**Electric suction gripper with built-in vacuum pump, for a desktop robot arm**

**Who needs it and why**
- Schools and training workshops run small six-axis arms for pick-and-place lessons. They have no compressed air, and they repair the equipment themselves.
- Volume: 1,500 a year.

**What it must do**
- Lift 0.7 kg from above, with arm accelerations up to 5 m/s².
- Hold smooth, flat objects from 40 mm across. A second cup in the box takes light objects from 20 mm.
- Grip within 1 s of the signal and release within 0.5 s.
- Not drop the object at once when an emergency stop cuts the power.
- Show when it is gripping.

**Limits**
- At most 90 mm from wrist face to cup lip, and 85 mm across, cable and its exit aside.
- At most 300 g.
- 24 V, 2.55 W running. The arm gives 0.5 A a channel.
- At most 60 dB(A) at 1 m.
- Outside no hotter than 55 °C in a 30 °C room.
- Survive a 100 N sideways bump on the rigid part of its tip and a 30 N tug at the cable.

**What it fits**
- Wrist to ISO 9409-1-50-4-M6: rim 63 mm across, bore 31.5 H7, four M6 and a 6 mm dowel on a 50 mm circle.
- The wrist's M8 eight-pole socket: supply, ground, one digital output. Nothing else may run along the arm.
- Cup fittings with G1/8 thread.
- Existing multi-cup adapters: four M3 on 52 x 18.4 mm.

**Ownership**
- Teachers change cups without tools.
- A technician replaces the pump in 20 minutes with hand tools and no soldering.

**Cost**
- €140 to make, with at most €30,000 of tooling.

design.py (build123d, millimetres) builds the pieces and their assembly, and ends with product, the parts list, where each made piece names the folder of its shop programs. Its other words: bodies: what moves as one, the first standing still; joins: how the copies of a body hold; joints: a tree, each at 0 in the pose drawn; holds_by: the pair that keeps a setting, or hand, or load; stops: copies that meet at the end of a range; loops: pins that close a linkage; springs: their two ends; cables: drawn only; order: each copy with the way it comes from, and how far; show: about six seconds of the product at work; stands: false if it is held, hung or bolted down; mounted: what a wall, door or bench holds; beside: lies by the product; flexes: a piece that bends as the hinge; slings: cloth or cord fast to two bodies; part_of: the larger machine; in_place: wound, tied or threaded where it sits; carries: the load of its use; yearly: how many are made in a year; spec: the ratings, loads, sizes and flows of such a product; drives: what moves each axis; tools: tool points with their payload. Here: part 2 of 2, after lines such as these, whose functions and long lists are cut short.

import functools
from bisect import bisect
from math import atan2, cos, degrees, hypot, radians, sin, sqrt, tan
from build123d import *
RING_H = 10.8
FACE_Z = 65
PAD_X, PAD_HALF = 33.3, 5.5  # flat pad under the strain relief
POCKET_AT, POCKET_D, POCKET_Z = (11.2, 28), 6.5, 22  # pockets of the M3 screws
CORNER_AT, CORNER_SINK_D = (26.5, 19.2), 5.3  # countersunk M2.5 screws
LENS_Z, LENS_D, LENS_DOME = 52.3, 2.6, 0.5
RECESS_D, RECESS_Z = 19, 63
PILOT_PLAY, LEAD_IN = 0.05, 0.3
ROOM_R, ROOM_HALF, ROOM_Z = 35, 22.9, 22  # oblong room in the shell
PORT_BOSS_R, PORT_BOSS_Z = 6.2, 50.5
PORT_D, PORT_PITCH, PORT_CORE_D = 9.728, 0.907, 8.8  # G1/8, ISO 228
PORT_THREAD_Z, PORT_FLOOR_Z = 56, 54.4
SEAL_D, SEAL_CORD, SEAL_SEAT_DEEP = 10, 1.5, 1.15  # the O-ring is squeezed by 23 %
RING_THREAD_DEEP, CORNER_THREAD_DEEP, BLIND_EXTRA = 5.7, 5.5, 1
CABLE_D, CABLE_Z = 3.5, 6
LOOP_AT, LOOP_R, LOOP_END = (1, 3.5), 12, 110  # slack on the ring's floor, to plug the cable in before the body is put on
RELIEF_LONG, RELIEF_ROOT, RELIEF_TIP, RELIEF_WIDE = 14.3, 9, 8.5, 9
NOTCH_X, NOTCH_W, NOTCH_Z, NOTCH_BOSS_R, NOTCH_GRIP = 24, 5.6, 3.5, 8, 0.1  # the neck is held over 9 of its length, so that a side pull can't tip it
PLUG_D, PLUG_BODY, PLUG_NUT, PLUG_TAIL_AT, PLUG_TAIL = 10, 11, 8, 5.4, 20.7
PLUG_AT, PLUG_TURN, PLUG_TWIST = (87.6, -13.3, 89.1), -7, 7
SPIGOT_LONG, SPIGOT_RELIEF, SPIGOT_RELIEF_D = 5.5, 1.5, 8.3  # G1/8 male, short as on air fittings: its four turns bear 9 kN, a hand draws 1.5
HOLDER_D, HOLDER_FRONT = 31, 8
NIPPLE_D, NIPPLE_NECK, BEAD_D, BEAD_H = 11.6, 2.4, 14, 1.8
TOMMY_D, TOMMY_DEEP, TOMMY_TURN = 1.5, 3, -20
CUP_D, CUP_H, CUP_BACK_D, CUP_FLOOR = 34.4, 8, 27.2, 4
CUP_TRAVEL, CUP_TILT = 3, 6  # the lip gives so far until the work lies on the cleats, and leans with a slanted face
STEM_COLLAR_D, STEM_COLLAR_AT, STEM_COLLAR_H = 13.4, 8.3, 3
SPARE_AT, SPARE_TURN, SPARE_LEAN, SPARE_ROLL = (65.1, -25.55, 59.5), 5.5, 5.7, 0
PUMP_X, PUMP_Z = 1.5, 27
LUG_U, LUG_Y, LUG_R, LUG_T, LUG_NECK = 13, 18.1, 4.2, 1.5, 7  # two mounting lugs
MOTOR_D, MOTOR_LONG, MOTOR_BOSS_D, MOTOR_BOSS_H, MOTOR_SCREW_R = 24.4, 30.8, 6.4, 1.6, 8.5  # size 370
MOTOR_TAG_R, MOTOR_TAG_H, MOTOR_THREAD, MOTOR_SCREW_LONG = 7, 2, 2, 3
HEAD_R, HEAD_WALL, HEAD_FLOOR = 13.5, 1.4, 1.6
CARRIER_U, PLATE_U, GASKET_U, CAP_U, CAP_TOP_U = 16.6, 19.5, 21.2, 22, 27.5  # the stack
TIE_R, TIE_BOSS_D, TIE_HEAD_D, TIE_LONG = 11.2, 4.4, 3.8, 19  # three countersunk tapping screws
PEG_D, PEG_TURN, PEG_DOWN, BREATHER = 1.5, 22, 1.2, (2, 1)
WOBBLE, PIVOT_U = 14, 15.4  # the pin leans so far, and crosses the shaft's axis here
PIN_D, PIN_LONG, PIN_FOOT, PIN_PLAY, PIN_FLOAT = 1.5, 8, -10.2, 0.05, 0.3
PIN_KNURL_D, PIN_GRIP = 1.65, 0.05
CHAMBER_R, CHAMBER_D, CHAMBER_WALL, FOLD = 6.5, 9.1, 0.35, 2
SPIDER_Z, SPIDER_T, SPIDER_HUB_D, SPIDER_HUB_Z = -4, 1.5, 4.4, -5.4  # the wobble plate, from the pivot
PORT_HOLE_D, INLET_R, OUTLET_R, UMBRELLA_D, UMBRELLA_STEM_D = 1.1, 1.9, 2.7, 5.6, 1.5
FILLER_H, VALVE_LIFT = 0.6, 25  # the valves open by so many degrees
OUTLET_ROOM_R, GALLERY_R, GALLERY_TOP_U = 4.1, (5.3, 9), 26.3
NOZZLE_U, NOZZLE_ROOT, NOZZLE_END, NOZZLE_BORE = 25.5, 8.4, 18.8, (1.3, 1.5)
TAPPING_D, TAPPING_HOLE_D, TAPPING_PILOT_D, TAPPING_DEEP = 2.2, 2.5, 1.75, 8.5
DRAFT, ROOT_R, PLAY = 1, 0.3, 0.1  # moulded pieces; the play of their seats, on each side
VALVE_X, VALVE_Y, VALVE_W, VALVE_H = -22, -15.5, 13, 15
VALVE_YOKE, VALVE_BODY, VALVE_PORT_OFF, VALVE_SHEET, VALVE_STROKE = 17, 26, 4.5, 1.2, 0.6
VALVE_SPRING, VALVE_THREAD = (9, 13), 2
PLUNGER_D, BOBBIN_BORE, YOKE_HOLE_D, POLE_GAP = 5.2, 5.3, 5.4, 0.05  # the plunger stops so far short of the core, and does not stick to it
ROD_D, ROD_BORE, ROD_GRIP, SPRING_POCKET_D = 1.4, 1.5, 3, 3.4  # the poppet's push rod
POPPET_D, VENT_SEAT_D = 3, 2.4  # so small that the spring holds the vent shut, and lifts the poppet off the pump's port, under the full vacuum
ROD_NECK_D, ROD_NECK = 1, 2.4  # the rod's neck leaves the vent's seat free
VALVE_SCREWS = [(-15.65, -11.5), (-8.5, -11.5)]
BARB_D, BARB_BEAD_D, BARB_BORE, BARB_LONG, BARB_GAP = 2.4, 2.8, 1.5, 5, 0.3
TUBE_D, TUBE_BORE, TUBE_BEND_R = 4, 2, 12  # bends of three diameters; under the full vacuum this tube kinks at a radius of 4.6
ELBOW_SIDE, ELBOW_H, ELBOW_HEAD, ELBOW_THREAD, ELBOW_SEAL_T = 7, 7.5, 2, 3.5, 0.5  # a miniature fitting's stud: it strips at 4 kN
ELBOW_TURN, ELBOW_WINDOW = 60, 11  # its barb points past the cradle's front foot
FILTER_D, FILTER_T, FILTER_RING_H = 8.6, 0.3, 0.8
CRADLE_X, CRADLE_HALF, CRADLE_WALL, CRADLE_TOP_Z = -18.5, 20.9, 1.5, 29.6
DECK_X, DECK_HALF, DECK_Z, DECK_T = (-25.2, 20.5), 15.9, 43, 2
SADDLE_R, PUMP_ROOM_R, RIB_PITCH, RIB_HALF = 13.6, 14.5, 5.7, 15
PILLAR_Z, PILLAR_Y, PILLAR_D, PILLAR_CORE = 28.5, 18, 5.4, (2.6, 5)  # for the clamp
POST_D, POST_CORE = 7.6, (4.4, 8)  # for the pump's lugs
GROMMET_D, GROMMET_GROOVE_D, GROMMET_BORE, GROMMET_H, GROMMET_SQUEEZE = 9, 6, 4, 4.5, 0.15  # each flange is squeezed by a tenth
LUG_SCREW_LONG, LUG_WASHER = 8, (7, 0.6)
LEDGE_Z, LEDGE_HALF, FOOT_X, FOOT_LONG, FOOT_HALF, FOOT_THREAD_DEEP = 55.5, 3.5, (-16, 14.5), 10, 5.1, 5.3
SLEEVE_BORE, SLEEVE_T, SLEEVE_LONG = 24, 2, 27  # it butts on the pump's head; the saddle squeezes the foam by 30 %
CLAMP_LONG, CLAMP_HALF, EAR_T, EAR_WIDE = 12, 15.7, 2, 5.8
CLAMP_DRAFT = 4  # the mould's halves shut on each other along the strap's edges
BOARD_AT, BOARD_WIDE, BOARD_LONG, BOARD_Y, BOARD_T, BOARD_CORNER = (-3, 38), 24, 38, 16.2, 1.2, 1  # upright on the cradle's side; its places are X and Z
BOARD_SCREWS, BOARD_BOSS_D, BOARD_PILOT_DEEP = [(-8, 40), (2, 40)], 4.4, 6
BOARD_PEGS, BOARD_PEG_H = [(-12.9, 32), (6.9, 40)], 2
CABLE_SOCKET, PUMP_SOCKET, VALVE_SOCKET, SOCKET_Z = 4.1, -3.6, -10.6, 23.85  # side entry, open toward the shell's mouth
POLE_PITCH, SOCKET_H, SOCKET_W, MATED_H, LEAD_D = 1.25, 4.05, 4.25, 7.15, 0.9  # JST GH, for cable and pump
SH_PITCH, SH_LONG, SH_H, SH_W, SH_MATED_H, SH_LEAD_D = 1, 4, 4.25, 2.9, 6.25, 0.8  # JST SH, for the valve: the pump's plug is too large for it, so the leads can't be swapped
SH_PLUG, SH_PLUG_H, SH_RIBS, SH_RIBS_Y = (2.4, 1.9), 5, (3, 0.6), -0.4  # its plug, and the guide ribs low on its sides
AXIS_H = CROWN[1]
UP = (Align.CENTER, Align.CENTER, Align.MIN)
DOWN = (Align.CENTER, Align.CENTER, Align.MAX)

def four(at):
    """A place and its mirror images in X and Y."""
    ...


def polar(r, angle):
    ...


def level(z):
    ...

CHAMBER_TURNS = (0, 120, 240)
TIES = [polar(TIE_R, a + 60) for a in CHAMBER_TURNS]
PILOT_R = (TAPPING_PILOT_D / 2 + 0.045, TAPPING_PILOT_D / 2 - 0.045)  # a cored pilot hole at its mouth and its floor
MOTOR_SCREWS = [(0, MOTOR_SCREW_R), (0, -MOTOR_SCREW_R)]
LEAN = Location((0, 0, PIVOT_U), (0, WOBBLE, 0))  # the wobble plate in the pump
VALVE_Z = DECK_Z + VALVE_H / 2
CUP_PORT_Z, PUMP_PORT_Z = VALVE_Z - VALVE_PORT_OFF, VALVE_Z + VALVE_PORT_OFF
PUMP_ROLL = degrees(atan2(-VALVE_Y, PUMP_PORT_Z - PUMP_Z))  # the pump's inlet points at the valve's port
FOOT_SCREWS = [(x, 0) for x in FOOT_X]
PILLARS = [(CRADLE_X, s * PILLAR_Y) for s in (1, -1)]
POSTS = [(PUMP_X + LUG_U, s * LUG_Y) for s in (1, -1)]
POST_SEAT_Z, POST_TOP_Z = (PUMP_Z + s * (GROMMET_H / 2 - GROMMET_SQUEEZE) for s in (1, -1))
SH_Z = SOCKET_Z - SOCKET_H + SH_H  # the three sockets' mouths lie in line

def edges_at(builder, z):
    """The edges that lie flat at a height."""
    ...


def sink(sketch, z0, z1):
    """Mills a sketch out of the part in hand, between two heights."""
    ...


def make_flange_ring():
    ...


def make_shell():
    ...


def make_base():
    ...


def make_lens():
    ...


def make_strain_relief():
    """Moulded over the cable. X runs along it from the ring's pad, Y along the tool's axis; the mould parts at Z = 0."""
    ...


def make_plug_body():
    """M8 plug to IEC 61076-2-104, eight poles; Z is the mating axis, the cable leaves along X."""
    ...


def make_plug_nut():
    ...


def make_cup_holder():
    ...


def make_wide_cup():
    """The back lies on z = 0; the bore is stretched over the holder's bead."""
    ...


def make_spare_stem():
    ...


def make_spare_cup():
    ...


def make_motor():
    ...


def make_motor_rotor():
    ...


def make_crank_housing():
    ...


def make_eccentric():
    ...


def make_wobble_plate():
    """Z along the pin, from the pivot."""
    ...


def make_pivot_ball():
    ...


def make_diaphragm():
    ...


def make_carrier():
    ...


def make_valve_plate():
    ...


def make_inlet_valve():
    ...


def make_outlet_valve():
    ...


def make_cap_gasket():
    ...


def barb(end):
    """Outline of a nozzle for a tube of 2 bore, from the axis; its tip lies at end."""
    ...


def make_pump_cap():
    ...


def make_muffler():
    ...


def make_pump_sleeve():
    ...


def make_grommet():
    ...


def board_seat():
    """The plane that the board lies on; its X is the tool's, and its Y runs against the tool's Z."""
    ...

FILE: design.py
def make_cradle():
    """A tray on two feet. The pump's lugs sit on its front posts, which fix the pump's place and its roll; the motor rests in the saddle."""
    deck, floor, lean, front = DECK_Z - DECK_T, LEDGE_Z - CRADLE_WALL, tan(radians(DRAFT)), POSTS[0][0]
    with BuildPart() as cradle:
        with BuildSketch(level(DECK_Z)):
            with Locations((sum(DECK_X) / 2, 0)):
                RectangleRounded(DECK_X[1] - DECK_X[0], 2 * DECK_HALF + 0.2, 1.5)
            for (x, y), d in ((PILLARS[0], PILLAR_D), (POSTS[0], POST_D)):
                SlotCenterPoint((x, 0), (x, y), d + 0.4)
        extrude(amount=-DECK_T, taper=DRAFT)
        with BuildSketch(level(DECK_Z)):
            RectangleRounded(ELBOW_WINDOW, ELBOW_WINDOW, 1.5)
        extrude(amount=-DECK_T, mode=Mode.SUBTRACT)
        ribs = [((CRADLE_X + k * RIB_PITCH, 0), CRADLE_WALL, 2 * (RIB_HALF if k else PILLAR_Y)) for k in (-1, 0, 1)] + [((front, 0), CRADLE_WALL, 2 * LUG_Y)]
        walls = [(((CRADLE_X + front) / 2, s * (DECK_HALF - CRADLE_WALL / 2)), front - CRADLE_X, CRADLE_WALL) for s in (1, -1)]
        for at, long, wide in ribs + walls:
            with BuildSketch(level(deck)), Locations(at):
                Rectangle(long, wide)
            extrude(amount=CRADLE_TOP_Z - deck, taper=DRAFT / 2)
        for places, d, top in ((PILLARS, PILLAR_D, PILLAR_Z), (POSTS, POST_D, POST_SEAT_Z)):
            with BuildSketch(level(deck)), Locations(places):
                Circle(d / 2)
            extrude(amount=top - deck, taper=DRAFT)
        with Locations(level(POST_SEAT_Z)), Locations(POSTS):  # spigots for the grommets; the screws' heads stop on them
            Cone(GROMMET_BORE / 2 - 0.04, GROMMET_BORE / 2, POST_SEAT_Z - POST_TOP_Z, align=DOWN)
        chamfer(edges_at(cradle, POST_TOP_Z), LEAD_IN)
        with Locations((BOARD_AT[0], BOARD_Y, CRADLE_TOP_Z)):  # the board's seat, its bosses and its pegs
            Box(BOARD_WIDE - 1, 1, DECK_Z - CRADLE_TOP_Z, align=(Align.CENTER, Align.MAX, Align.MIN))
        for x, z in BOARD_SCREWS:
            with BuildSketch(level(deck)), Locations((x, DECK_HALF - BOARD_PILOT_DEEP / 2 - 1)):
                RectangleRounded(BOARD_BOSS_D, BOARD_PILOT_DEEP + 0.5, 0.5)
            extrude(amount=z - BOARD_BOSS_D / 2 - deck, taper=DRAFT)
        with Locations(board_seat()), Locations([(x, -z) for x, z in BOARD_PEGS]):
            Cylinder(PEG_D / 2, BOARD_PEG_H, align=UP)
        chamfer(cradle.edges().filter_by(GeomType.CIRCLE).filter_by(lambda e: abs(e.radius - PEG_D / 2) < 0.01).group_by(Axis.Y)[-1], LEAD_IN)
        with Locations(Plane.YZ.offset(CRADLE_X + RIB_PITCH + CRADLE_WALL)), Locations((0, PUMP_Z)):  # saddle behind, room in front
            Cylinder(SADDLE_R, MOTOR_LONG, align=DOWN, mode=Mode.SUBTRACT)
            Cylinder(PUMP_ROOM_R, DECK_X[1] - DECK_X[0], align=UP, mode=Mode.SUBTRACT)
        for at in FOOT_SCREWS:  # hollow feet, with cheeks astride the base's ledge
            with BuildSketch(level(DECK_Z)), Locations(at):
                RectangleRounded(FOOT_LONG, 2 * FOOT_HALF, 2)
            extrude(amount=LEDGE_Z - DECK_Z, taper=DRAFT / 2)
            fillet(cradle.edges(Select.LAST).group_by(Axis.Z)[0], 2 * ROOT_R)
            with BuildSketch(level(floor)), Locations(at):
                RectangleRounded(FOOT_LONG - 2 * CRADLE_WALL - 0.2, 2 * (FOOT_HALF - CRADLE_WALL - 0.1), 1)
            extrude(amount=PUMP_Z + SADDLE_R - 2 - floor, taper=-DRAFT / 2, mode=Mode.SUBTRACT)
            with Locations((*at, LEDGE_Z)), GridLocations(1, 2 * LEDGE_HALF + 1.4, 1, 2):
                Box(FOOT_LONG / 2, 1.2, 1.5, align=UP)
        fillet(edges_at(cradle, floor), ROOT_R)
        with Locations(level(floor)), Locations(FOOT_SCREWS):
            Cylinder(1.45, CRADLE_WALL, align=UP, mode=Mode.SUBTRACT)
        with Locations(level(deck)), Locations(VALVE_SCREWS):
            Cylinder(1.2, DECK_T, align=UP, mode=Mode.SUBTRACT)
        with Locations(board_seat()), Locations([(x, -z) for x, z in BOARD_SCREWS]):
            Cone(*PILOT_R[::-1], BOARD_PILOT_DEEP, align=DOWN, mode=Mode.SUBTRACT)
        for places, top, (d, deep) in ((PILLARS, PILLAR_Z, PILLAR_CORE), (POSTS, POST_TOP_Z, POST_CORE)):
            with Locations(level(top)), Locations(places):
                Cone(*PILOT_R, TAPPING_DEEP, align=UP, mode=Mode.SUBTRACT)
            with Locations(level(DECK_Z)), Locations(places):  # cored from below
                Cone(d / 2 - deep * lean, d / 2, deep, align=DOWN, mode=Mode.SUBTRACT)
    return cradle.part


def clamp_outline():
    """The clamp's drafted sides: a wide strap and two narrow ears."""
    with BuildPart() as block:
        with BuildSketch(level(PILLAR_Z)), Locations((CRADLE_X, 0)):
            Rectangle(CLAMP_LONG, 2 * CLAMP_HALF)
            Rectangle(EAR_WIDE, 2 * CRADLE_HALF + 1)
        extrude(amount=PUMP_Z - SADDLE_R - CRADLE_WALL - 1 - PILLAR_Z, taper=CLAMP_DRAFT)
    return block.part


def make_pump_clamp():
    outer, ear = SADDLE_R + CRADLE_WALL, PILLAR_Z - EAR_T
    with BuildPart() as clamp:
        add(clamp_outline())
        with BuildSketch(Plane.YZ.offset(CRADLE_X)) as strap:
            with BuildLine():
                Polyline((outer, ear), (CRADLE_HALF, ear), (CRADLE_HALF, PILLAR_Z), (SADDLE_R + 0.1, PILLAR_Z), (SADDLE_R, ear))
                ThreePointArc((SADDLE_R, ear), (0, PUMP_Z - SADDLE_R), (-SADDLE_R, ear))
                Polyline((-outer, ear), (-CRADLE_HALF, ear), (-CRADLE_HALF, PILLAR_Z), (-SADDLE_R - 0.1, PILLAR_Z), (-SADDLE_R, ear))
                ThreePointArc((outer, ear), (0, PUMP_Z - outer), (-outer, ear))
            make_face()
            fillet(strap.vertices().filter_by(lambda v: abs(abs(v.X) - outer) < 0.01), 0.6)
        extrude(amount=CLAMP_LONG, both=True, mode=Mode.INTERSECT)
        with Locations(level(ear)), Locations(PILLARS):
            Cylinder(TAPPING_HOLE_D / 2, EAR_T, align=UP, mode=Mode.SUBTRACT)
    return clamp.part


# ======== Release valve: Z along the plunger from the yoke's back, X across its two nozzles
POPPET_Z, POPPET_T, VALVE_VENT_Z = VALVE_YOKE + 3, 1.4, VALVE_YOKE + 1.5
POLE_Z, CORE_PLATE_Z = VALVE_SPRING[0] + VALVE_STROKE + POLE_GAP, VALVE_YOKE - VALVE_SHEET


def make_valve_body():
    """Ported head. At rest the poppet shuts the vent, and the cup's port is open to the pump's."""
    tip, front = VALVE_BODY + BARB_LONG, POPPET_Z + POPPET_T + VALVE_STROKE
    with BuildPart() as body:
        with BuildSketch(level(VALVE_YOKE)):
            RectangleRounded(VALVE_H, VALVE_W, 1.5)
        extrude(amount=VALVE_BODY - VALVE_YOKE)
        for side in (1, -1):
            nozzle = Plane((side * VALVE_PORT_OFF, 0, VALVE_BODY), x_dir=(0, 0, 1), z_dir=(0, 1, 0))
            revolve(nozzle * barb(BARB_LONG), Axis(nozzle.origin, (0, 0, 1)))
        with BuildSketch(Plane.XZ):  # room for rod and poppet
            Polygon((0, VALVE_YOKE), (ROD_BORE / 2, VALVE_YOKE), (ROD_BORE / 2, VALVE_YOKE + 0.4), (VENT_SEAT_D / 2, VALVE_YOKE + 0.4), (VENT_SEAT_D / 2, POPPET_Z),
                    (2.8, POPPET_Z), (2.8, front), (BARB_BORE / 2, front), (BARB_BORE / 2, front + 2.8), (0, front + 2.8), align=None)
        revolve(axis=Axis.Z, mode=Mode.SUBTRACT)
        for side, z in ((-1, POPPET_Z + 1), (1, front + 2)):  # cup port, pump port
            with Locations((side * VALVE_PORT_OFF, 0, z - 0.95)):
                Cylinder(BARB_BORE / 2, tip, align=UP, mode=Mode.SUBTRACT)
            with Locations((side * VALVE_PORT_OFF / 2, 0, z)):
                Cylinder(BARB_BORE / 2 - 0.05, VALVE_PORT_OFF, rotation=(0, 90, 0), mode=Mode.SUBTRACT)
        with Locations((VALVE_H / 2, 0, VALVE_VENT_Z)):  # vent
            Cylinder(BARB_BORE / 2 + 0.1, VALVE_H, rotation=(0, 90, 0), mode=Mode.SUBTRACT)
    return body.part


def make_valve_coil():
    """About 4000 turns, 384 ohms, on a bobbin that guides the plunger."""
    with BuildPart() as coil:
        with BuildSketch(level(VALVE_SHEET)):
            Circle(VALVE_H / 2 - VALVE_SHEET - 0.7)
            Circle(BOBBIN_BORE / 2, mode=Mode.SUBTRACT)
        extrude(amount=CORE_PLATE_Z - VALVE_SHEET)
    return coil.part


def make_valve_yoke():
    with BuildPart() as yoke:
        Box(VALVE_H, VALVE_W, VALVE_YOKE, align=UP)
        fillet(yoke.edges().filter_by(Axis.Y).group_by(Axis.Z)[0], 1.5)
        with Locations(level(VALVE_SHEET)):
            Box(VALVE_H - 2 * VALVE_SHEET, VALVE_W, VALVE_YOKE, align=UP, mode=Mode.SUBTRACT)
        Cylinder(YOKE_HOLE_D / 2, VALVE_SHEET, align=UP, mode=Mode.SUBTRACT)  # the flux enters the plunger from the side, and so does not pull it back
        with Locations([((VALVE_THREAD - VALVE_H) / 2, VALVE_Y - y, x - VALVE_X) for x, y in VALVE_SCREWS]):  # M2, in drawn collars
            Cylinder(1.6, VALVE_THREAD, rotation=(0, 90, 0))
            Cylinder(1, VALVE_THREAD, rotation=(0, 90, 0), mode=Mode.SUBTRACT)
    return yoke.part


def make_valve_core():
    """The fixed pole that draws the plunger forward; its plate closes the yoke."""
    with BuildPart() as core:
        with Locations(level(CORE_PLATE_Z)):
            Box(VALVE_H - 2 * VALVE_SHEET, VALVE_W, VALVE_SHEET, align=UP)
        with Locations(level(POLE_Z)):
            Cylinder(BOBBIN_BORE / 2, CORE_PLATE_Z - POLE_Z, align=UP)
            Cylinder(SPRING_POCKET_D / 2, VALVE_SPRING[1] - POLE_Z, align=UP, mode=Mode.SUBTRACT)
            Cylinder(ROD_BORE / 2, VALVE_YOKE - POLE_Z, align=UP, mode=Mode.SUBTRACT)
    return core.part


def make_valve_plunger():
    with BuildPart() as plunger:
        Cylinder(PLUNGER_D / 2, VALVE_SPRING[0], align=UP)
        with Locations(level(VALVE_SPRING[0])):
            Cylinder(ROD_D / 2 - 0.01, ROD_GRIP, align=DOWN, mode=Mode.SUBTRACT)
    return plunger.part


def make_valve_poppet():
    """Its rod is of brass, so that no flux passes the air gap by."""
    with BuildPart() as poppet, Locations(level(POPPET_Z)):
        Cylinder(POPPET_D / 2, POPPET_T, align=UP)
        Cylinder(ROD_NECK_D / 2, ROD_NECK, align=DOWN)
        with Locations((0, 0, -ROD_NECK)):
            Cylinder(ROD_D / 2, POPPET_Z - ROD_NECK - VALVE_SPRING[0] + ROD_GRIP, align=DOWN)
    return poppet.part


def make_valve_spring():
    with BuildPart() as spring:
        with BuildSketch():
            Circle(1.55)
            Circle(1.3, mode=Mode.SUBTRACT)
        extrude(amount=VALVE_SPRING[1] - VALVE_SPRING[0])
    return spring.part


# ======== Air path
def make_elbow():
    """M5 barbed elbow; its seat lies on z = 0, the thread points down and the barb along X."""
    high = PORT_BOSS_Z - ELBOW_SEAL_T - CUP_PORT_Z
    with BuildPart() as elbow:
        Box(ELBOW_SIDE, ELBOW_SIDE, ELBOW_H - ELBOW_HEAD, align=UP)
        chamfer(elbow.edges().filter_by(Axis.Z), 0.8)
        with BuildSketch(level(ELBOW_H)):
            RegularPolygon(ELBOW_SIDE / 2, 6, major_radius=False, rotation=30)
        extrude(amount=-ELBOW_HEAD)
        Cylinder(2.5, ELBOW_THREAD, align=DOWN)
        revolve(Pos(ELBOW_SIDE / 2, 0, high) * barb(BARB_LONG), Axis((0, 0, high), (1, 0, 0)))
        with Locations(level(-ELBOW_THREAD)):
            Cylinder(1.25, ELBOW_THREAD + high + 1.3, align=UP, mode=Mode.SUBTRACT)
        with Locations(Plane.YZ), Locations((0, high)):
            Cylinder(BARB_BORE / 2, ELBOW_SIDE + BARB_LONG, align=UP, mode=Mode.SUBTRACT)
    return elbow.part


def make_elbow_seal():
    with BuildPart() as seal:
        Cylinder(3.8, ELBOW_SEAL_T, align=UP)
        Cylinder(2.5, ELBOW_SEAL_T, align=UP, mode=Mode.SUBTRACT)
    return seal.part


def tube(path):
    with BuildPart() as hose:
        with BuildSketch(Plane(path @ 0, z_dir=path % 0)):
            Circle(TUBE_D / 2)
            Circle(TUBE_BORE / 2, mode=Mode.SUBTRACT)
        sweep(path=path)
    return hose.part


def make_cup_tube():
    """From the elbow round the cradle's front foot to the valve, in tool coordinates: two bends with a straight between them."""
    start, tip = (Vector(polar(ELBOW_SIDE / 2 + along, ELBOW_TURN)) for along in (BARB_GAP, BARB_LONG + BARB_GAP))
    end, last = (Vector(VALVE_X + VALVE_BODY + along, VALVE_Y) for along in (BARB_GAP, BARB_LONG + BARB_GAP))
    between = last + Vector(0, TUBE_BEND_R) - tip - Vector(polar(TUBE_BEND_R, ELBOW_TURN - 90))  # from the first bend's centre to the second's
    with BuildLine() as path:
        Line(start, tip)
        bend = JernArc(tip, tip - start, TUBE_BEND_R, degrees(atan2(between.Y, between.X)) - ELBOW_TURN)
        straight = Line(bend @ 1, bend @ 1 + between)
        TangentArc(straight @ 1, last, tangent=between)
        Line(last, end)
    return tube(Pos(0, 0, CUP_PORT_Z) * path.wire())


def make_pump_tube():
    """From the pump's inlet to the valve, in the pump's coordinates."""
    out = hypot(VALVE_Y, PUMP_PORT_Z - PUMP_Z)
    with BuildLine(Plane.XZ) as path:
        FilletPolyline((HEAD_R + BARB_GAP, NOZZLE_U), (out, NOZZLE_U), (out, VALVE_X + VALVE_BODY + BARB_GAP - PUMP_X), radius=TUBE_BEND_R)
    return tube(path.wire())


def make_filter():
    with BuildPart() as screen:
        with BuildSketch():
            Circle(FILTER_D / 2)
            with HexLocations(0.6, 7, 7) as grid:
                holes = [p for p in grid.local_locations if p.position.length < 2.9]
            with Locations(holes):
                Circle(0.45, mode=Mode.SUBTRACT)
        extrude(amount=FILTER_T)
    return screen.part


def make_filter_ring():
    with BuildPart() as ring:
        with BuildSketch():
            Circle(PORT_CORE_D / 2 + 0.1)
            Circle(PORT_CORE_D / 2 - 0.9, mode=Mode.SUBTRACT)
            with Locations((PORT_CORE_D / 2, 0)):
                Rectangle(3, 1.2, mode=Mode.SUBTRACT)
        extrude(amount=FILTER_RING_H)
    return ring.part


def make_port_seal():
    with BuildPart() as ring:
        Torus((SEAL_D + SEAL_CORD) / 2, SEAL_CORD / 2)
    return ring.part


# ======== Board and plugs
def make_board():
    """Bare board; its parts face the indicator, so its Y runs against the tool's Z."""
    with BuildPart() as board:
        with BuildSketch():
            RectangleRounded(BOARD_WIDE, BOARD_LONG, BOARD_CORNER)
            for places, d in ((BOARD_SCREWS, TAPPING_HOLE_D), (BOARD_PEGS, PEG_D + 2 * PLAY)):
                with Locations([(x - BOARD_AT[0], BOARD_AT[1] - z) for x, z in places]):
                    Circle(d / 2, mode=Mode.SUBTRACT)
        extrude(amount=BOARD_T)
    return board.part


def keyed(poles, play):
    with BuildSketch() as outline:
        Rectangle((poles + 1) * POLE_PITCH + play, 2.4 + play)
        with Locations((0, 1.3)):
            Rectangle(1.6 + play, 0.8 + play)
    return outline.sketch


def socket(poles):
    with BuildPart() as header:
        Box((poles - 1) * POLE_PITCH + 4.5, SOCKET_W, SOCKET_H, align=UP)
        sink(keyed(poles, 0.1), 0.8, SOCKET_H)
    return header.part


def lead_plug(poles):
    with BuildPart() as housing:
        extrude(Pos(0, 0, 0.8) * keyed(poles, 0), MATED_H - 0.8)
        with Locations(level(MATED_H)), GridLocations(POLE_PITCH, 1, poles, 1):
            Hole(LEAD_D / 2 + 0.05, 2)
    return housing.part


def make_cable_socket():
    return socket(3)


def make_lead_socket():
    return socket(2)


def make_cable_plug():
    return lead_plug(3)


def make_lead_plug():
    return lead_plug(2)


def ribbed(play):
    with BuildSketch() as outline:
        Rectangle(SH_PLUG[0] + play, SH_PLUG[1] + play)
        with Locations((0, SH_RIBS_Y)):
            Rectangle(SH_RIBS[0] + play, SH_RIBS[1] + play)
    return outline.sketch


def make_valve_socket():
    with BuildPart() as header:
        Box(SH_LONG, SH_W, SH_H, align=UP)
        sink(ribbed(0.1), SH_MATED_H - SH_PLUG_H, SH_H)
    return header.part


def make_valve_plug():
    with BuildPart() as housing:
        extrude(Pos(0, 0, SH_MATED_H - SH_PLUG_H) * ribbed(0), SH_PLUG_H)
        with Locations(level(SH_MATED_H)), GridLocations(SH_PITCH, 1, 2, 1):
            Hole(SH_LEAD_D / 2 + 0.05, 2)
    return housing.part


# ======== Screws and pin; the origin lies under the head, the shank points to -Z
def make_cap_screw(d, long):
    head, key = {2: (3.8, 1.5), 2.5: (4.5, 2), 3: (5.5, 2.5)}[d]
    with BuildPart() as screw:
        Cylinder(head / 2, d, align=UP)
        Cylinder(d / 2, long, align=DOWN)
        rims = screw.edges().filter_by(GeomType.CIRCLE).sort_by(Axis.Z)
        chamfer([rims[0], rims[-1]], d / 10)
        with BuildSketch(level(d)):
            RegularPolygon(key / 2, 6, major_radius=False)
        extrude(amount=-0.55 * d, mode=Mode.SUBTRACT)
    return screw.part


def make_pan_screw(d, long, point=0.3):
    head, high = {2.2: (4.2, 1.8), 3: (5.6, 2.4)}[d]
    with BuildPart() as screw:
        with BuildSketch(Plane.XZ) as outline:
            Polygon((0, -long), (d / 2 - point / 2, -long), (d / 2, point - long), (d / 2, 0), (head / 2, 0), (head / 2, high), (0, high), align=None)
            fillet(outline.vertices().group_by(Axis.Y)[-1].sort_by(Axis.X)[-1], high / 2)
        revolve(axis=Axis.Z)
        with BuildSketch(level(high)):
            Rectangle(head / 2, d / 4)
            Rectangle(d / 4, head / 2)
        extrude(amount=-0.6 * high, mode=Mode.SUBTRACT)
    return screw.part


def make_lug_screw():
    with BuildPart() as screw:
        add(make_pan_screw(TAPPING_D, LUG_SCREW_LONG, 1.8))
        Cylinder(LUG_WASHER[0] / 2, LUG_WASHER[1], align=UP)
    return screw.part


def make_tie_screw():
    """The origin lies on top of the head."""
    r = TAPPING_D / 2
    with BuildPart() as screw:
        with BuildSketch(Plane.XZ):
            Polygon((0, 0), (TIE_HEAD_D / 2, 0), (r, r - TIE_HEAD_D / 2), (r, 1.8 - TIE_LONG), (0.2, -TIE_LONG), (0, -TIE_LONG), align=None)
        revolve(axis=Axis.Z)
        with BuildSketch():
            Rectangle(TIE_HEAD_D / 2, r / 2)
            Rectangle(r / 2, TIE_HEAD_D / 2)
        extrude(amount=-0.9, mode=Mode.SUBTRACT)
    return screw.part


SUNK_HEAD_D, SUNK_LONG = 4.7, 16


def make_corner_screw():
    """Countersunk M2.5 to ISO 14581; the origin lies on top of the head."""
    with BuildPart() as screw:
        with BuildSketch(Plane.XZ):
            Polygon((0, 0), (SUNK_HEAD_D / 2, 0), (1.25, 1.25 - SUNK_HEAD_D / 2), (1.25, 0.25 - SUNK_LONG), (1, -SUNK_LONG), (0, -SUNK_LONG), align=None)
        revolve(axis=Axis.Z)
        with BuildSketch():  # hexalobular socket T8
            Circle(1.2)
            with PolarLocations(1.35, 6):
                Circle(0.48, mode=Mode.SUBTRACT)
        extrude(amount=-0.8, mode=Mode.SUBTRACT)
    return screw.part


def make_wobble_pin():
    with BuildPart() as pin:
        Cylinder(PIN_D / 2, PIN_LONG, align=UP)
        chamfer(pin.edges().filter_by(GeomType.CIRCLE), 0.15)
        with BuildSketch(level(SPIDER_HUB_Z - PIN_FOOT + 0.2)), PolarLocations(PIN_KNURL_D / 2 - 0.15, 10):  # straight knurl
            RegularPolygon(0.15, 4)
        extrude(amount=PIN_FOOT + PIN_LONG - SPIDER_HUB_Z - 0.6)
    return pin.part


# ======== Places
TOOL = Location((0, 0, AXIS_H), (90, 0, 0))
OVER = Rot(180, 0, 0)
HOLDER = TOOL * Pos(0, 0, RECESS_Z) * Rot(0, 0, TOMMY_TURN)
ALONG_X = Location(Plane((0, 0, 0), x_dir=(0, 0, 1), z_dir=(1, 0, 0)))
PUMP = TOOL * Pos(PUMP_X, 0, PUMP_Z) * ALONG_X * Rot(0, 0, PUMP_ROLL)
INLETS = [PUMP * Rot(0, 0, turn) * Pos(CHAMBER_R, 0, PLATE_U) for turn in CHAMBER_TURNS]
VALVE = TOOL * Pos(VALVE_X, VALVE_Y, VALVE_Z) * ALONG_X
PLUG = TOOL * Pos(PLUG_AT) * Rot(0, PLUG_TURN, 0) * Rot(0, 0, PLUG_TWIST) * ALONG_X * Rot(0, 0, 180)
BOARD = TOOL * Location(board_seat())
SOCKET_Y, SH_Y = (BOARD_Y + BOARD_T + w / 2 for w in (SOCKET_W, SH_W))
SPARE = TOOL * Pos(SPARE_AT) * Rot(0, SPARE_TURN, 0) * Rot(-SPARE_LEAN, 0, 0) * Rot(0, 0, SPARE_ROLL)


def socket_at(x, y=SOCKET_Y, z=SOCKET_Z):
    return TOOL * Pos(x, y, z) * Rot(0, 180, 0)


def spot(x, y, z, frame=TOOL):
    """A point of the tool, or of the frame named, in the product's coordinates."""
    return [round(v, 4) for v in (frame * Pos(x, y, z)).position]


def way(x, y, z, frame=TOOL):
    return [round(v, 6) for v in ((frame * Pos(x, y, z)).position - frame.position).normalized()]


if __name__ == "__main__":
    inlet_valve, corner_screw = make_inlet_valve(), make_corner_screw()
    shell_screw, foot_screw, valve_screw, grommet = make_cap_screw(3, 16), make_cap_screw(2.5, 6), make_cap_screw(2, 4), make_grommet()
    motor_screw, tie_screw, lug_screw = make_pan_screw(3, MOTOR_SCREW_LONG), make_tie_screw(), make_lug_screw()
    clamp_screw, board_screw = make_pan_screw(TAPPING_D, 9.5, 1.8), make_pan_screw(TAPPING_D, 6.5, 1.8)
    assembly = Compound(children=[
        TOOL * make_flange_ring(),  # Flange ring-1
        TOOL * make_shell(),  # Shell-1
        TOOL * make_base(),  # Base-1
        *[TOOL * Pos(*at, POCKET_Z) * shell_screw for at in four(POCKET_AT)],  # Shell screw
        *[TOOL * Pos(*at, FACE_Z - (CORNER_SINK_D - SUNK_HEAD_D) / 2) * corner_screw for at in four(CORNER_AT)],  # Corner screw
        TOOL * Location((0, ROOM_HALF, LENS_Z), (-90, 0, 180)) * make_lens(),  # Lens-1
        TOOL * Location((PAD_X, 0, CABLE_Z), (90, 0, 0)) * make_strain_relief(),  # Strain relief-1
        PLUG * make_plug_body(),  # Plug body-1
        PLUG * Pos(0, 0, PLUG_BODY) * make_plug_nut(),  # Plug nut-1
        HOLDER * make_cup_holder(),  # Cup holder-1
        HOLDER * Pos(0, 0, HOLDER_FRONT) * make_wide_cup(),  # Wide cup-1
        SPARE * make_spare_stem(),  # Spare stem-1
        SPARE * Pos(0, 0, STEM_COLLAR_AT + STEM_COLLAR_H) * make_spare_cup(),  # Spare cup-1
        TOOL * Pos(0, 0, RECESS_Z - SEAL_SEAT_DEEP / 2) * make_port_seal(),  # Port seal-1

        TOOL * Pos(0, 0, PORT_FLOOR_Z) * make_filter(),  # Filter-1
        TOOL * Pos(0, 0, PORT_FLOOR_Z + FILTER_T) * make_filter_ring(),  # Filter ring-1
        TOOL * Pos(0, 0, PORT_BOSS_Z) * OVER * make_elbow_seal(),  # Elbow seal-1
        TOOL * Pos(0, 0, PORT_BOSS_Z - ELBOW_SEAL_T) * Rot(0, 0, ELBOW_TURN) * OVER * make_elbow(),  # Elbow-1
        TOOL * make_cup_tube(),  # Cup tube-1
        PUMP * make_pump_tube(),  # Pump tube-1
        VALVE * make_valve_body(),  # Valve body-1
        VALVE * make_valve_yoke(),  # Valve yoke-1
        VALVE * make_valve_coil(),  # Valve coil-1
        VALVE * make_valve_core(),  # Valve core-1
        VALVE * make_valve_plunger(),  # Valve plunger-1
        VALVE * make_valve_poppet(),  # Valve poppet-1
        VALVE * Pos(0, 0, VALVE_SPRING[0]) * make_valve_spring(),  # Valve spring-1
        *[TOOL * Pos(*at, DECK_Z - DECK_T) * OVER * valve_screw for at in VALVE_SCREWS],  # Valve screw
        TOOL * make_cradle(),  # Cradle-1
        *[TOOL * Pos(*at, LEDGE_Z - CRADLE_WALL) * OVER * foot_screw for at in FOOT_SCREWS],  # Cradle screw
        TOOL * make_pump_clamp(),  # Pump clamp-1
        *[TOOL * Pos(*at, PILLAR_Z - EAR_T) * OVER * clamp_screw for at in PILLARS],  # Clamp screw
        PUMP * Pos(0, 0, -SLEEVE_LONG / 2) * make_pump_sleeve(),  # Pump sleeve-1
        *[TOOL * Pos(*at, PUMP_Z) * grommet for at in POSTS],  # Grommet
        *[TOOL * Pos(*at, POST_TOP_Z) * OVER * lug_screw for at in POSTS],  # Lug screw
        PUMP * make_motor(),  # Motor-1
        PUMP * make_motor_rotor(),  # Motor rotor-1
        PUMP * make_crank_housing(),  # Crank housing-1
        *[PUMP * Pos(*at, HEAD_FLOOR) * motor_screw for at in MOTOR_SCREWS],  # Motor screw
        PUMP * make_eccentric(),  # Eccentric-1
        PUMP * LEAN * Pos(0, 0, PIN_FOOT) * make_wobble_pin(),  # Wobble pin-1
        PUMP * LEAN * make_wobble_plate(),  # Wobble plate-1
        PUMP * Pos(0, 0, PIVOT_U) * make_pivot_ball(),  # Pivot ball-1
        PUMP * make_diaphragm(),  # Diaphragm-1
        PUMP * make_carrier(),  # Carrier-1
        PUMP * make_valve_plate(),  # Valve plate-1
        *[place * inlet_valve for place in INLETS],  # Inlet valve
        PUMP * Pos(0, 0, GASKET_U) * make_outlet_valve(),  # Outlet valve-1
        PUMP * Pos(0, 0, GASKET_U) * make_cap_gasket(),  # Cap gasket-1
        PUMP * make_pump_cap(),  # Pump cap-1
        *[PUMP * Pos(*at, CAP_TOP_U) * tie_screw for at in TIES],  # Tie screw
        PUMP * Pos(0, 0, CAP_TOP_U) * make_muffler(),  # Muffler-1
        BOARD * Pos(BOARD_AT[0], -BOARD_AT[1]) * make_board(),  # Board-1
        *[BOARD * Pos(x, -z, BOARD_T) * board_screw for x, z in BOARD_SCREWS],  # Board screw
        socket_at(CABLE_SOCKET) * make_cable_socket(),  # Cable socket-1
        socket_at(CABLE_SOCKET) * make_cable_plug(),  # Cable plug-1
        socket_at(PUMP_SOCKET) * make_lead_socket(),  # Lead socket-1
        socket_at(PUMP_SOCKET) * make_lead_plug(),  # Lead plug-1
        socket_at(VALVE_SOCKET, SH_Y, SH_Z) * make_valve_socket(),  # Valve socket-1
        socket_at(VALVE_SOCKET, SH_Y, SH_Z) * make_valve_plug(),  # Valve plug-1
    ])


def made(folder, material, finish, **more):
    return {"folder": folder, "material": material, "finish": finish, **more}


def bought(name, material, finish, grams, **more):
    return {"bought": name, "material": material, "finish": finish, "grams": grams, **more}


def thread(male, d, pitch, start, end):
    return {"male": male, "d": d, "pitch": pitch, "from": list(start), "to": list(end)}


def copies(piece, count):
    return [f"{piece}-{k + 1}" for k in range(count)]


def put(pieces, direction, travel, frame=TOOL):
    return {"put": [pieces] if isinstance(pieces, str) else pieces, "from": way(*direction, frame), "travel": travel}


def lead(colour, *points, d=LEAD_D):
    return {"d": d, "finish": f"{colour} plastic", "through": [["housing", spot(*p), way(*w)] for p, w in points]}


def loop(angle, z=CABLE_Z):
    """A point of the cable's slack, and its way toward the strain relief."""
    x, y = polar(LOOP_R, angle)
    return (LOOP_AT[0] + x, LOOP_AT[1] + y, z), (-y, x, 0)


def pole(x, k, pitch=POLE_PITCH, y=SOCKET_Y, back=SOCKET_Z - MATED_H):
    """The straight end of a lead in its plug, k pitches from the middle."""
    return [((x + k * pitch, y, back + z), (0, 0, 1)) for z in (0, 1)]


def bow(end, r=3.6, heading=55):
    """The last bend of a lead, and its end in the plug; it stays under the heads of the arm's screws."""
    (x, y, z), (dx, dy) = end[0][0], polar(r, heading)
    return ((x - dx, y - dy, z - r), (dx, dy, 0)), *end


ALUMINIUM, BLACK, NATURAL = "aluminium 6061-T6", "#3b3b3d anodised aluminium", "#ece5cf plastic"
VACUUM_PUMP = "three-chamber diaphragm vacuum pump with brushed DC motor 370, 24 V, 2.35 W, 2 l/min, 55 kPa, with lugs, silencer and suppression capacitor"
SOLENOID = "miniature solenoid valve 3/2, 24 V, 1.5 W, orifice 1.5, for continuous duty"
M8_PLUG = "moulded angled cable plug M8, 8 poles, 30 V, 1.5 A, with PUR cable"
ARM, CUP, SIDE, SHAFT, BACK = (0, 0, -1), (0, 0, 1), (0, 1, 0), (0, 0, 1), (0, 0, -1)
CUP_MOUTH, GALLERY, CHAMBER = spot(0, 0, HOLDER_FRONT, HOLDER), spot(sum(GALLERY_R) / 2, 0, NOZZLE_U, PUMP), spot(CHAMBER_R, 0, PLATE_U - 2, PUMP)
SOCKETS = ["Cable socket-1", "Lead socket-1", "Valve socket-1"]
TAG_X = PUMP_X - MOTOR_LONG - MOTOR_TAG_H + 0.6

product = {
    "name": "Electric suction gripper with built-in vacuum pump",
    "yearly": 1500,
    "pieces": {
        "Flange ring": made("flange_ring", ALUMINIUM, BLACK, threads=[thread(False, 3, 0.5, (*at, RING_H), (*at, RING_H - RING_THREAD_DEEP)) for at in four(POCKET_AT)]),
        "Shell": made("shell", ALUMINIUM, BLACK),
        "Base": made("base", ALUMINIUM, BLACK, threads=[thread(False, PORT_D, PORT_PITCH, (0, 0, RECESS_Z - SEAL_SEAT_DEEP), (0, 0, PORT_THREAD_Z))]),
        "Lens": made("lens", "PC", "#e8e8e8 plastic"),
        "Strain relief": made("strain_relief", "TPU", "#1c1c1c plastic"),
        "Cup holder": made("cup_holder", ALUMINIUM, "#d6d8db anodised aluminium", threads=[thread(True, PORT_D, PORT_PITCH, (0, 0, -SPIGOT_LONG), (0, 0, -SPIGOT_RELIEF))]),
        "Wide cup": made("wide_cup", "silicone", "clear"),
        "Spare stem": made("spare_stem", "brass C360", "nickel", threads=[thread(True, PORT_D, PORT_PITCH, (0, 0, -SPIGOT_LONG), (0, 0, -SPIGOT_RELIEF))]),
        "Spare cup": bought("bellows suction cup 16, 1.5 folds, silicone", "silicone rubber", "clear", 1),
        "Pump sleeve": made("pump_sleeve", "foam", "#222222 foam"),
        "Cradle": made("cradle", "PA6-GF30", "#2a2a2a plastic"),
        "Pump clamp": made("pump_clamp", "PA6-GF30", "#2a2a2a plastic"),
        "Board": made("board", "FR4", "green"),
        "Motor": bought(VACUUM_PUMP, "steel", "zinc steel", 33, threads=[thread(False, 3, 0.5, (*at, 0), (*at, -MOTOR_THREAD)) for at in MOTOR_SCREWS]),
        "Motor rotor": bought(VACUUM_PUMP, "steel", "copper", 12),
        "Motor screw": bought(VACUUM_PUMP, "steel", "zinc steel", 0.5, threads=[thread(True, 3, 0.5, (0, 0, 0), (0, 0, -MOTOR_SCREW_LONG))]),
        "Crank housing": bought(VACUUM_PUMP, "PBT-GF30", NATURAL, 4.5),
        "Eccentric": bought(VACUUM_PUMP, "acetal (POM)", "white plastic", 0.2),
        "Wobble pin": bought(VACUUM_PUMP, "steel", "steel", 0.11),
        "Wobble plate": bought(VACUUM_PUMP, "acetal (POM)", "white plastic", 0.3),
        "Pivot ball": bought(VACUUM_PUMP, "bearing steel 100Cr6", "steel", 0.06),
        "Diaphragm": bought(VACUUM_PUMP, "rubber EPDM", "black rubber", 0.6),
        "Carrier": bought(VACUUM_PUMP, "PBT-GF30", NATURAL, 1.3),
        "Valve plate": bought(VACUUM_PUMP, "PBT-GF30", NATURAL, 1.5),
        "Inlet valve": bought(VACUUM_PUMP, "silicone", "#b8442c rubber", 0.02),
        "Outlet valve": bought(VACUUM_PUMP, "silicone", "black rubber", 0.02),
        "Cap gasket": bought(VACUUM_PUMP, "silicone", "black rubber", 0.3),
        "Pump cap": bought(VACUUM_PUMP, "PBT-GF30", NATURAL, 2.3),
        "Tie screw": bought(VACUUM_PUMP, "steel", "zinc steel", 0.5, threads=[thread(True, TAPPING_D, -0.8, (0, 0, -1), (0, 0, -TIE_LONG))]),
        "Muffler": bought(VACUUM_PUMP, "foam", "#55585c foam", 0.01),
        "Grommet": bought("rubber grommet for a 6 mm hole, 6 x 4, 1.5 mm panel", "rubber", "black rubber", 0.23, flexible=True),
        "Valve body": bought(SOLENOID, "PBT", "white plastic", 2.6),
        "Valve yoke": bought(SOLENOID, "steel", "zinc steel", 5.5,
                             threads=[thread(False, 2, 0.4, *[(-VALVE_H / 2 + t, VALVE_Y - y, x - VALVE_X) for t in (0, VALVE_THREAD)]) for x, y in VALVE_SCREWS]),
        "Valve coil": bought(SOLENOID, "copper wire", "#2456a8 plastic", 4.8),
        "Valve core": bought(SOLENOID, "steel", "zinc steel", 2.3),
        "Valve plunger": bought(SOLENOID, "steel", "steel", 1.5),
        "Valve poppet": bought(SOLENOID, "brass", "brass", 0.3),
        "Valve spring": bought(SOLENOID, "stainless spring steel", "steel", 0.03, flexible=True),
        "Elbow": bought("swivel barbed elbow M5 for tube 4 x 2, brass", "brass", "nickel", 3, threads=[thread(True, 5, 0.8, (0, 0, 0), (0, 0, -ELBOW_THREAD))]),
        "Elbow seal": bought("sealing ring M5, nylon", "nylon", "white plastic", 0.02),
        "Cup tube": bought("silicone vacuum tube 4 x 2", "silicone rubber", "translucent white", 0.7, tube=TUBE_D),
        "Pump tube": bought("silicone vacuum tube 4 x 2", "silicone rubber", "translucent white", 0.4, tube=TUBE_D),
        "Filter": bought("filter disc 8.6, stainless mesh 0.2", "stainless steel", "stainless steel", 0.06),
        "Filter ring": bought("push-in retaining ring for a bore of 8.8", "stainless spring steel", "stainless steel", 0.14, flexible=True),
        "Port seal": {"bought": f"ORING {SEAL_D}x{SEAL_CORD}"},
        "Plug body": bought(M8_PLUG, "TPU", "#1c1c1c plastic", 3),
        "Plug nut": bought(M8_PLUG, "brass, nickel plated", "nickel", 2.3),
        "Cable socket": bought("JST GH header SM03B, side entry, 3 poles, 1 A", "PA9T", "#efe8d0 plastic", 0.15),
        "Lead socket": bought("JST GH header SM02B, side entry, 2 poles, 1 A", "PA9T", "#efe8d0 plastic", 0.12),
        "Valve socket": bought("JST SH header SM02B-SRSS, side entry, 2 poles, 1 A", "PA9T", "#efe8d0 plastic", 0.06),
        "Cable plug": bought("JST GH plug GHR-03, 3 poles, 1 A", "PBT", "white plastic", 0.12),
        "Lead plug": bought("JST GH plug GHR-02, 2 poles, 1 A", "PBT", "white plastic", 0.1),
        "Valve plug": bought("JST SH plug SHR-02V-S, 2 poles, 1 A", "PBT", "white plastic", 0.04),
        "Shell screw": {"bought": "ISO4762 M3x16 with locking patch", "finish": "blackened steel"},
        "Corner screw": bought("countersunk hexalobular screw ISO 14581 M2.5x16 with locking patch", "steel", "blackened steel", 0.65,
                               threads=[thread(True, 2.5, 0.45, (0, 0, -1.5), (0, 0, -SUNK_LONG))]),
        "Cradle screw": {"bought": "ISO4762 M2.5x6 with locking patch"},
        "Board screw": {"bought": "TAPPING 2.2x6.5"},
        "Valve screw": {"bought": "ISO4762 M2x4 with locking patch"},
        "Lug screw": bought("washer-head tapping screw 2.2 x 8, for plastics", "steel", "zinc steel", 0.45, threads=[thread(True, TAPPING_D, -0.8, (0, 0, 0), (0, 0, -LUG_SCREW_LONG))]),
        "Clamp screw": {"bought": "TAPPING 2.2x9.5"},
    },
    "bodies": {
        "housing": ["Flange ring-1"],
        "crank": ["Motor rotor-1", "Eccentric-1"],
        "wobble plate": ["Wobble plate-1", "Wobble pin-1"],
        "plunger": ["Valve plunger-1", "Valve poppet-1"],
        "cup": ["Wide cup-1"],
        **{f"inlet flap {k + 1}": [valve] for k, valve in enumerate(copies("Inlet valve", 3))},
        "outlet flap": ["Outlet valve-1"],
    },
    "joins": [
        ["Eccentric-1", "Motor rotor-1", "press"], ["Wobble pin-1", "Wobble plate-1", "press"], ["Diaphragm-1", "Wobble plate-1", "snap"],
        ["Valve poppet-1", "Valve plunger-1", "press"],
        *[[valve, "Valve plate-1", "snap"] for valve in copies("Inlet valve", 3)],
        ["Muffler-1", "Pump cap-1", "press"], ["Filter ring-1", "Base-1", "press"], ["Lens-1", "Shell-1", "press"],
        ["Port seal-1", "Base-1", "snap"], ["Strain relief-1", "Flange ring-1", "press"], *[[g, "Crank housing-1", "snap"] for g in copies("Grommet", 2)],
        ["Pump sleeve-1", "Motor-1", "press"],  # stretched on, and squeezed by the clamp
        *[[hose, nozzle, "press"] for hose, nozzle in (  # stretched over barbs
            ("Cup tube-1", "Elbow-1"), ("Cup tube-1", "Valve body-1"), ("Pump tube-1", "Pump cap-1"), ("Pump tube-1", "Valve body-1"))],
        ["Wide cup-1", "Cup holder-1", "snap"], ["Spare cup-1", "Spare stem-1", "snap"],
        *[[s, "Board-1", "solder"] for s in SOCKETS],
        *[[p, s, "press"] for p, s in zip(["Cable plug-1", "Lead plug-1", "Valve plug-1"], SOCKETS)],
    ],
    "joints": [
        {"name": "pump", "type": "hinge", "on": "housing", "moves": "crank", "at": spot(0, 0, 0, PUMP), "axis": way(*SHAFT, PUMP)},
        {"name": "wobble", "type": "ball", "on": "housing", "moves": "wobble plate", "at": spot(0, 0, PIVOT_U, PUMP), "axis": way(*SHAFT, PUMP),
         "range": [-2 * WOBBLE, 2 * WOBBLE]},
        {"name": "release", "type": "slide", "on": "housing", "moves": "plunger", "at": spot(0, 0, POPPET_Z, VALVE), "axis": way(0, 0, 1, VALVE), "range": [0, VALVE_STROKE]},
        {"name": "cup tilt", "type": "hinge", "on": "housing", "moves": "cup", "at": spot(0, 0, HOLDER_FRONT + NIPPLE_NECK, HOLDER), "axis": way(0, 1, 0),
         "range": [-CUP_TILT, CUP_TILT], "flexes": "Wide cup-1", "holds_by": "load"},
        *[{"name": f"inlet {k + 1}", "type": "hinge", "on": "housing", "moves": f"inlet flap {k + 1}", "at": spot(-UMBRELLA_D / 2, 0, 0, place), "axis": way(0, 1, 0, place),
           "range": [0, VALVE_LIFT], "flexes": f"Inlet valve-{k + 1}", "holds_by": "load"} for k, place in enumerate(INLETS)],
        {"name": "outlet", "type": "hinge", "on": "housing", "moves": "outlet flap", "at": spot(0, 0, GASKET_U, PUMP), "axis": way(0, -1, 0, PUMP),
         "range": [0, VALVE_LIFT], "flexes": "Outlet valve-1", "holds_by": "load"},
    ],
    "loops": [{"between": ["crank", "wobble plate"], "at": spot(0, 0, PIN_FOOT + 2, PUMP * LEAN), "axis": way(*SHAFT, PUMP * LEAN)}],
    "slings": [["Diaphragm-1", "housing", "wobble plate"]],
    "stops": [{"joint": "release", "at": at, "between": ["Valve poppet-1", "Valve body-1"]} for at in (0, VALVE_STROKE)],
    "springs": [{"copy": "Valve spring-1", "from": ["plunger", spot(0, 0, VALVE_SPRING[0], VALVE)], "to": ["housing", spot(0, 0, VALVE_SPRING[1], VALVE)]}],
    "drives": [
        {"joint": "pump", "by": ["Motor-1", "Motor rotor-1"], "rated": 0.0025, "peak": 0.012, "speed": 33000, "brake": False},
        {"joint": "release", "by": ["Valve coil-1", "Valve plunger-1"], "rated": 1, "peak": 2, "speed": 40, "brake": False},
    ],
    "tools": [{"on": "Wide cup-1", "at": spot(0, 0, HOLDER_FRONT + CUP_H, HOLDER), "payload_kg": 0.7}],
    # Supply: one rail, 24 V from the arm's tip (0.5 A), through the M8 plug and the cable to J1 and the fuse F1; 106 mA running, 0.4 A at the start.
    # Signal: the arm's digital output, on the black core of the same cable, to J1, where the board pulls it low. Low or missing: grip. High: release.
    # Pump motor, 24 V, 98 mA: switched by Q1, red and black leads to J2; its own fuse F2 holds 200 mA (120 mA in the hot housing), and trips on the 0.4 A of a stall.
    # Release valve, 24 V: open all the time that the signal is high, from 0.12 s after it rises; Q3 pulls it in with 63 mA, Q2 holds it with 28 mA; blue leads to J3, which is of a smaller series than J2.
    # The indicator is on the board, behind the lens. There is no sensor and no stop button: the arm's emergency stop cuts the rail, and without current the vent stays shut.
    "cables": [
        {"d": CABLE_D, "finish": "black rubber", "through": [
            *[["housing", spot(*at), way(*heading)] for at, heading in (loop(LOOP_END + 45 * k) for k in range(5))],
            ["housing", spot(NOTCH_X, 0, CABLE_Z), way(1, 0, 0)], ["housing", spot(PAD_X + RELIEF_LONG, 0, CABLE_Z), way(1, 0, 0)],
            ["housing", spot(85.3, -2, 15.7), way(1, -0.2, 1)], ["housing", spot(97.6, -9, 42), way(0.1, -0.25, 1)],
            ["housing", spot(PLUG_TAIL, 0, PLUG_TAIL_AT, PLUG), way(-1, 0, 0, PLUG)]]},
        *[lead(colour, (loop(LOOP_END, CABLE_Z - k)[0], (1, 0.4, 0)), *pole(CABLE_SOCKET, k)) for k, colour in ((1, "brown"), (0, "blue"), (-1, "black"))],
        *[lead(colour, ((TAG_X, -2 * k * MOTOR_TAG_R, PUMP_Z - 1), (0, 0, -1)), ((TAG_X + 0.8, 7.5 - 2 * k, 18.5 - 2 * k), (0.4, 0.4 + k, -0.7 + k)),
               ((-24, 10 - k, 14.4 - k), (1, 0.2, -0.2)), ((PUMP_SOCKET - 8, 12.5 - 1.2 * k, 13.1), (1, 0.3, 0)), *bow(pole(PUMP_SOCKET, k)))
          for k, colour in ((-0.5, "red"), (0.5, "black"))],
        *[lead("#3a78d8", ((-17, -10, VALVE_Z - 2 * k), (-0.4, 1, 0)), ((-23, -6.5, VALVE_Z - 2 * k), (-1, 0.5, 0)), ((-28 + k, 4, 46 - 2 * k), (-0.1, 1, -0.7)),
               ((-28.4 + k, 13.6 - k, 29), (0, 0, -1)), ((-24.5, 14.5 - 1.6 * k, 17.1), (1, -0.1 - 0.3 * k, -0.9)),
               *bow(pole(VALVE_SOCKET, k, SH_PITCH, SH_Y, SH_Z - SH_MATED_H)), d=SH_LEAD_D)
          for k in (0.5, -0.5)],
    ],
    "order": [
        {"group": "pump", "steps": [
            {"put": ["Motor-1", "Motor rotor-1", *copies("Motor screw", 2), "Crank housing-1", "Eccentric-1", "Wobble pin-1", "Wobble plate-1", "Pivot ball-1", "Diaphragm-1",
                     "Carrier-1", "Valve plate-1", *copies("Inlet valve", 3), "Outlet valve-1", "Cap gasket-1", "Pump cap-1", *copies("Tie screw", 3), "Muffler-1"]},
            put("Pump sleeve-1", BACK, 35, PUMP), put(copies("Grommet", 2), ARM, 6)]},
        {"group": "board", "steps": [{"put": ["Board-1"]}, put(SOCKETS, SIDE, 5)]},
        {"group": "cradle", "steps": [
            {"put": ["Valve body-1", "Valve yoke-1", "Valve coil-1", "Valve core-1", "Valve plunger-1", "Valve poppet-1", "Valve spring-1"]},
            put("Cradle-1", ARM, 20), put(copies("Valve screw", 2), ARM, 20), put("@board", SIDE, 8), put(copies("Board screw", 2), SIDE, 10)]},
        {"group": "lensed shell", "steps": [{"put": ["Shell-1"]}, put("Lens-1", (0, -1, 0), 5)]},
        {"group": "cup", "steps": [{"put": ["Cup holder-1"]}, put("Wide cup-1", CUP, 8)]},
        {"group": "spare", "steps": [{"put": ["Spare stem-1"]}, put("Spare cup-1", (0, 0, 1), 8, SPARE)]},
        {"group": "body", "steps": [
            {"put": ["Base-1"]}, put("Filter-1", CUP, 14), put("Filter ring-1", CUP, 14), put("Port seal-1", CUP, 6), put("Elbow seal-1", ARM, 5), put("Elbow-1", ARM, 8),
            put("@cradle", ARM, 20), put(copies("Cradle screw", 2), ARM, 35),
            {"put": ["Cup tube-1"], "in_place": "threaded"},  # each tube is bent, and pushed on one barb after the other
            put("@pump", ARM, 30), put(copies("Lug screw", 2), ARM, 25), put("Pump clamp-1", ARM, 20), put(copies("Clamp screw", 2), ARM, 25),
            {"put": ["Pump tube-1"], "in_place": "threaded"},
            put(["Lead plug-1", "Valve plug-1"], ARM, 10), put("@lensed shell", ARM, 45), put(copies("Corner screw", 4), CUP, 20), put("Cable plug-1", ARM, 15)]},
        # Both plugs and the strain relief are one cable, which stays with the ring: its inner plug goes in at the mouth of the closed body, as that is put on
        {"put": ["Flange ring-1"]}, put("Strain relief-1", CUP, 12), put(["Plug body-1", "Plug nut-1"], CUP, 20),
        put("@body", CUP, 12), put(copies("Shell screw", 4), CUP, 60), put("@cup", CUP, 12), put("@spare", (0, 1, 0), 25),
    ],
    "show": [
        {"move": {"cup tilt": CUP_TILT, "release": VALVE_STROKE}, "seconds": 0.6}, {"move": {"cup tilt": -CUP_TILT}, "seconds": 0.8}, {"move": {"cup tilt": 0}, "seconds": 0.4},
        {"move": {"release": 0}, "seconds": 0.4}, {"light": True, "seconds": 0.3}, {"move": {"pump": 2160}, "seconds": 3, "steady": True},
        {"move": {"release": VALVE_STROKE}, "seconds": 0.5}],
    "stands": False, "mounted": ["Flange ring-1"], "part_of": "six-axis desktop robot arm",
    "beside": ["Spare stem-1", "Spare cup-1", "Plug body-1", "Plug nut-1"],
    "carries": [{"on": ["Wide cup-1"], "newtons": 6.9, "way": way(*CUP)}],
    "spec": {
        "grams": 265,
        "volts": 24, "watts": 2.55,
        "mates": [["Flange ring-1", "PCD 50"], ["Base-1", "G1/8"], ["Spare stem-1", "G1/8"]],
        "loads": [  # the arm runs into something; a tug at the cable; the motor stalls; the full vacuum
            {"on": "Cup holder-1", "newtons": 100, "way": way(1, 0, 0), "at": spot(0, 0, HOLDER_FRONT - 2, HOLDER)},
            {"on": "Strain relief-1", "newtons": 30, "way": way(1, 0, 0), "at": spot(PAD_X + RELIEF_LONG, 0, CABLE_Z)},
            {"joint": "pump", "newton_metres": 0.012}, {"in": "Pump cap-1", "bar": 0.55}],
        "flows": [  # from the cup to the pump, through its first chamber, and from the vent to the cup
            {"of": "air", "bar": 0.55, "in": CUP_MOUTH, "out": GALLERY, "open": {"release": 0}, "shut": {"release": VALVE_STROKE}, "bore": 0.6},
            {"of": "air", "bar": 0.55, "in": GALLERY, "out": CHAMBER, "open": {"inlet 1": VALVE_LIFT}, "shut": {"inlet 1": 0}, "bore": 0.3},
            {"of": "air", "bar": 0.55, "in": CHAMBER, "out": spot(OUTLET_R, 0, NOZZLE_U, PUMP), "open": {"outlet": VALVE_LIFT}, "shut": {"outlet": 0}, "bore": 0.3},
            {"of": "air", "bar": 0.55, "in": spot(VALVE_H / 2 - 1, 0, VALVE_VENT_Z, VALVE), "out": CUP_MOUTH, "open": {"release": VALVE_STROKE}, "shut": {"release": 0}, "bore": 0.6},
        ],
    },
}
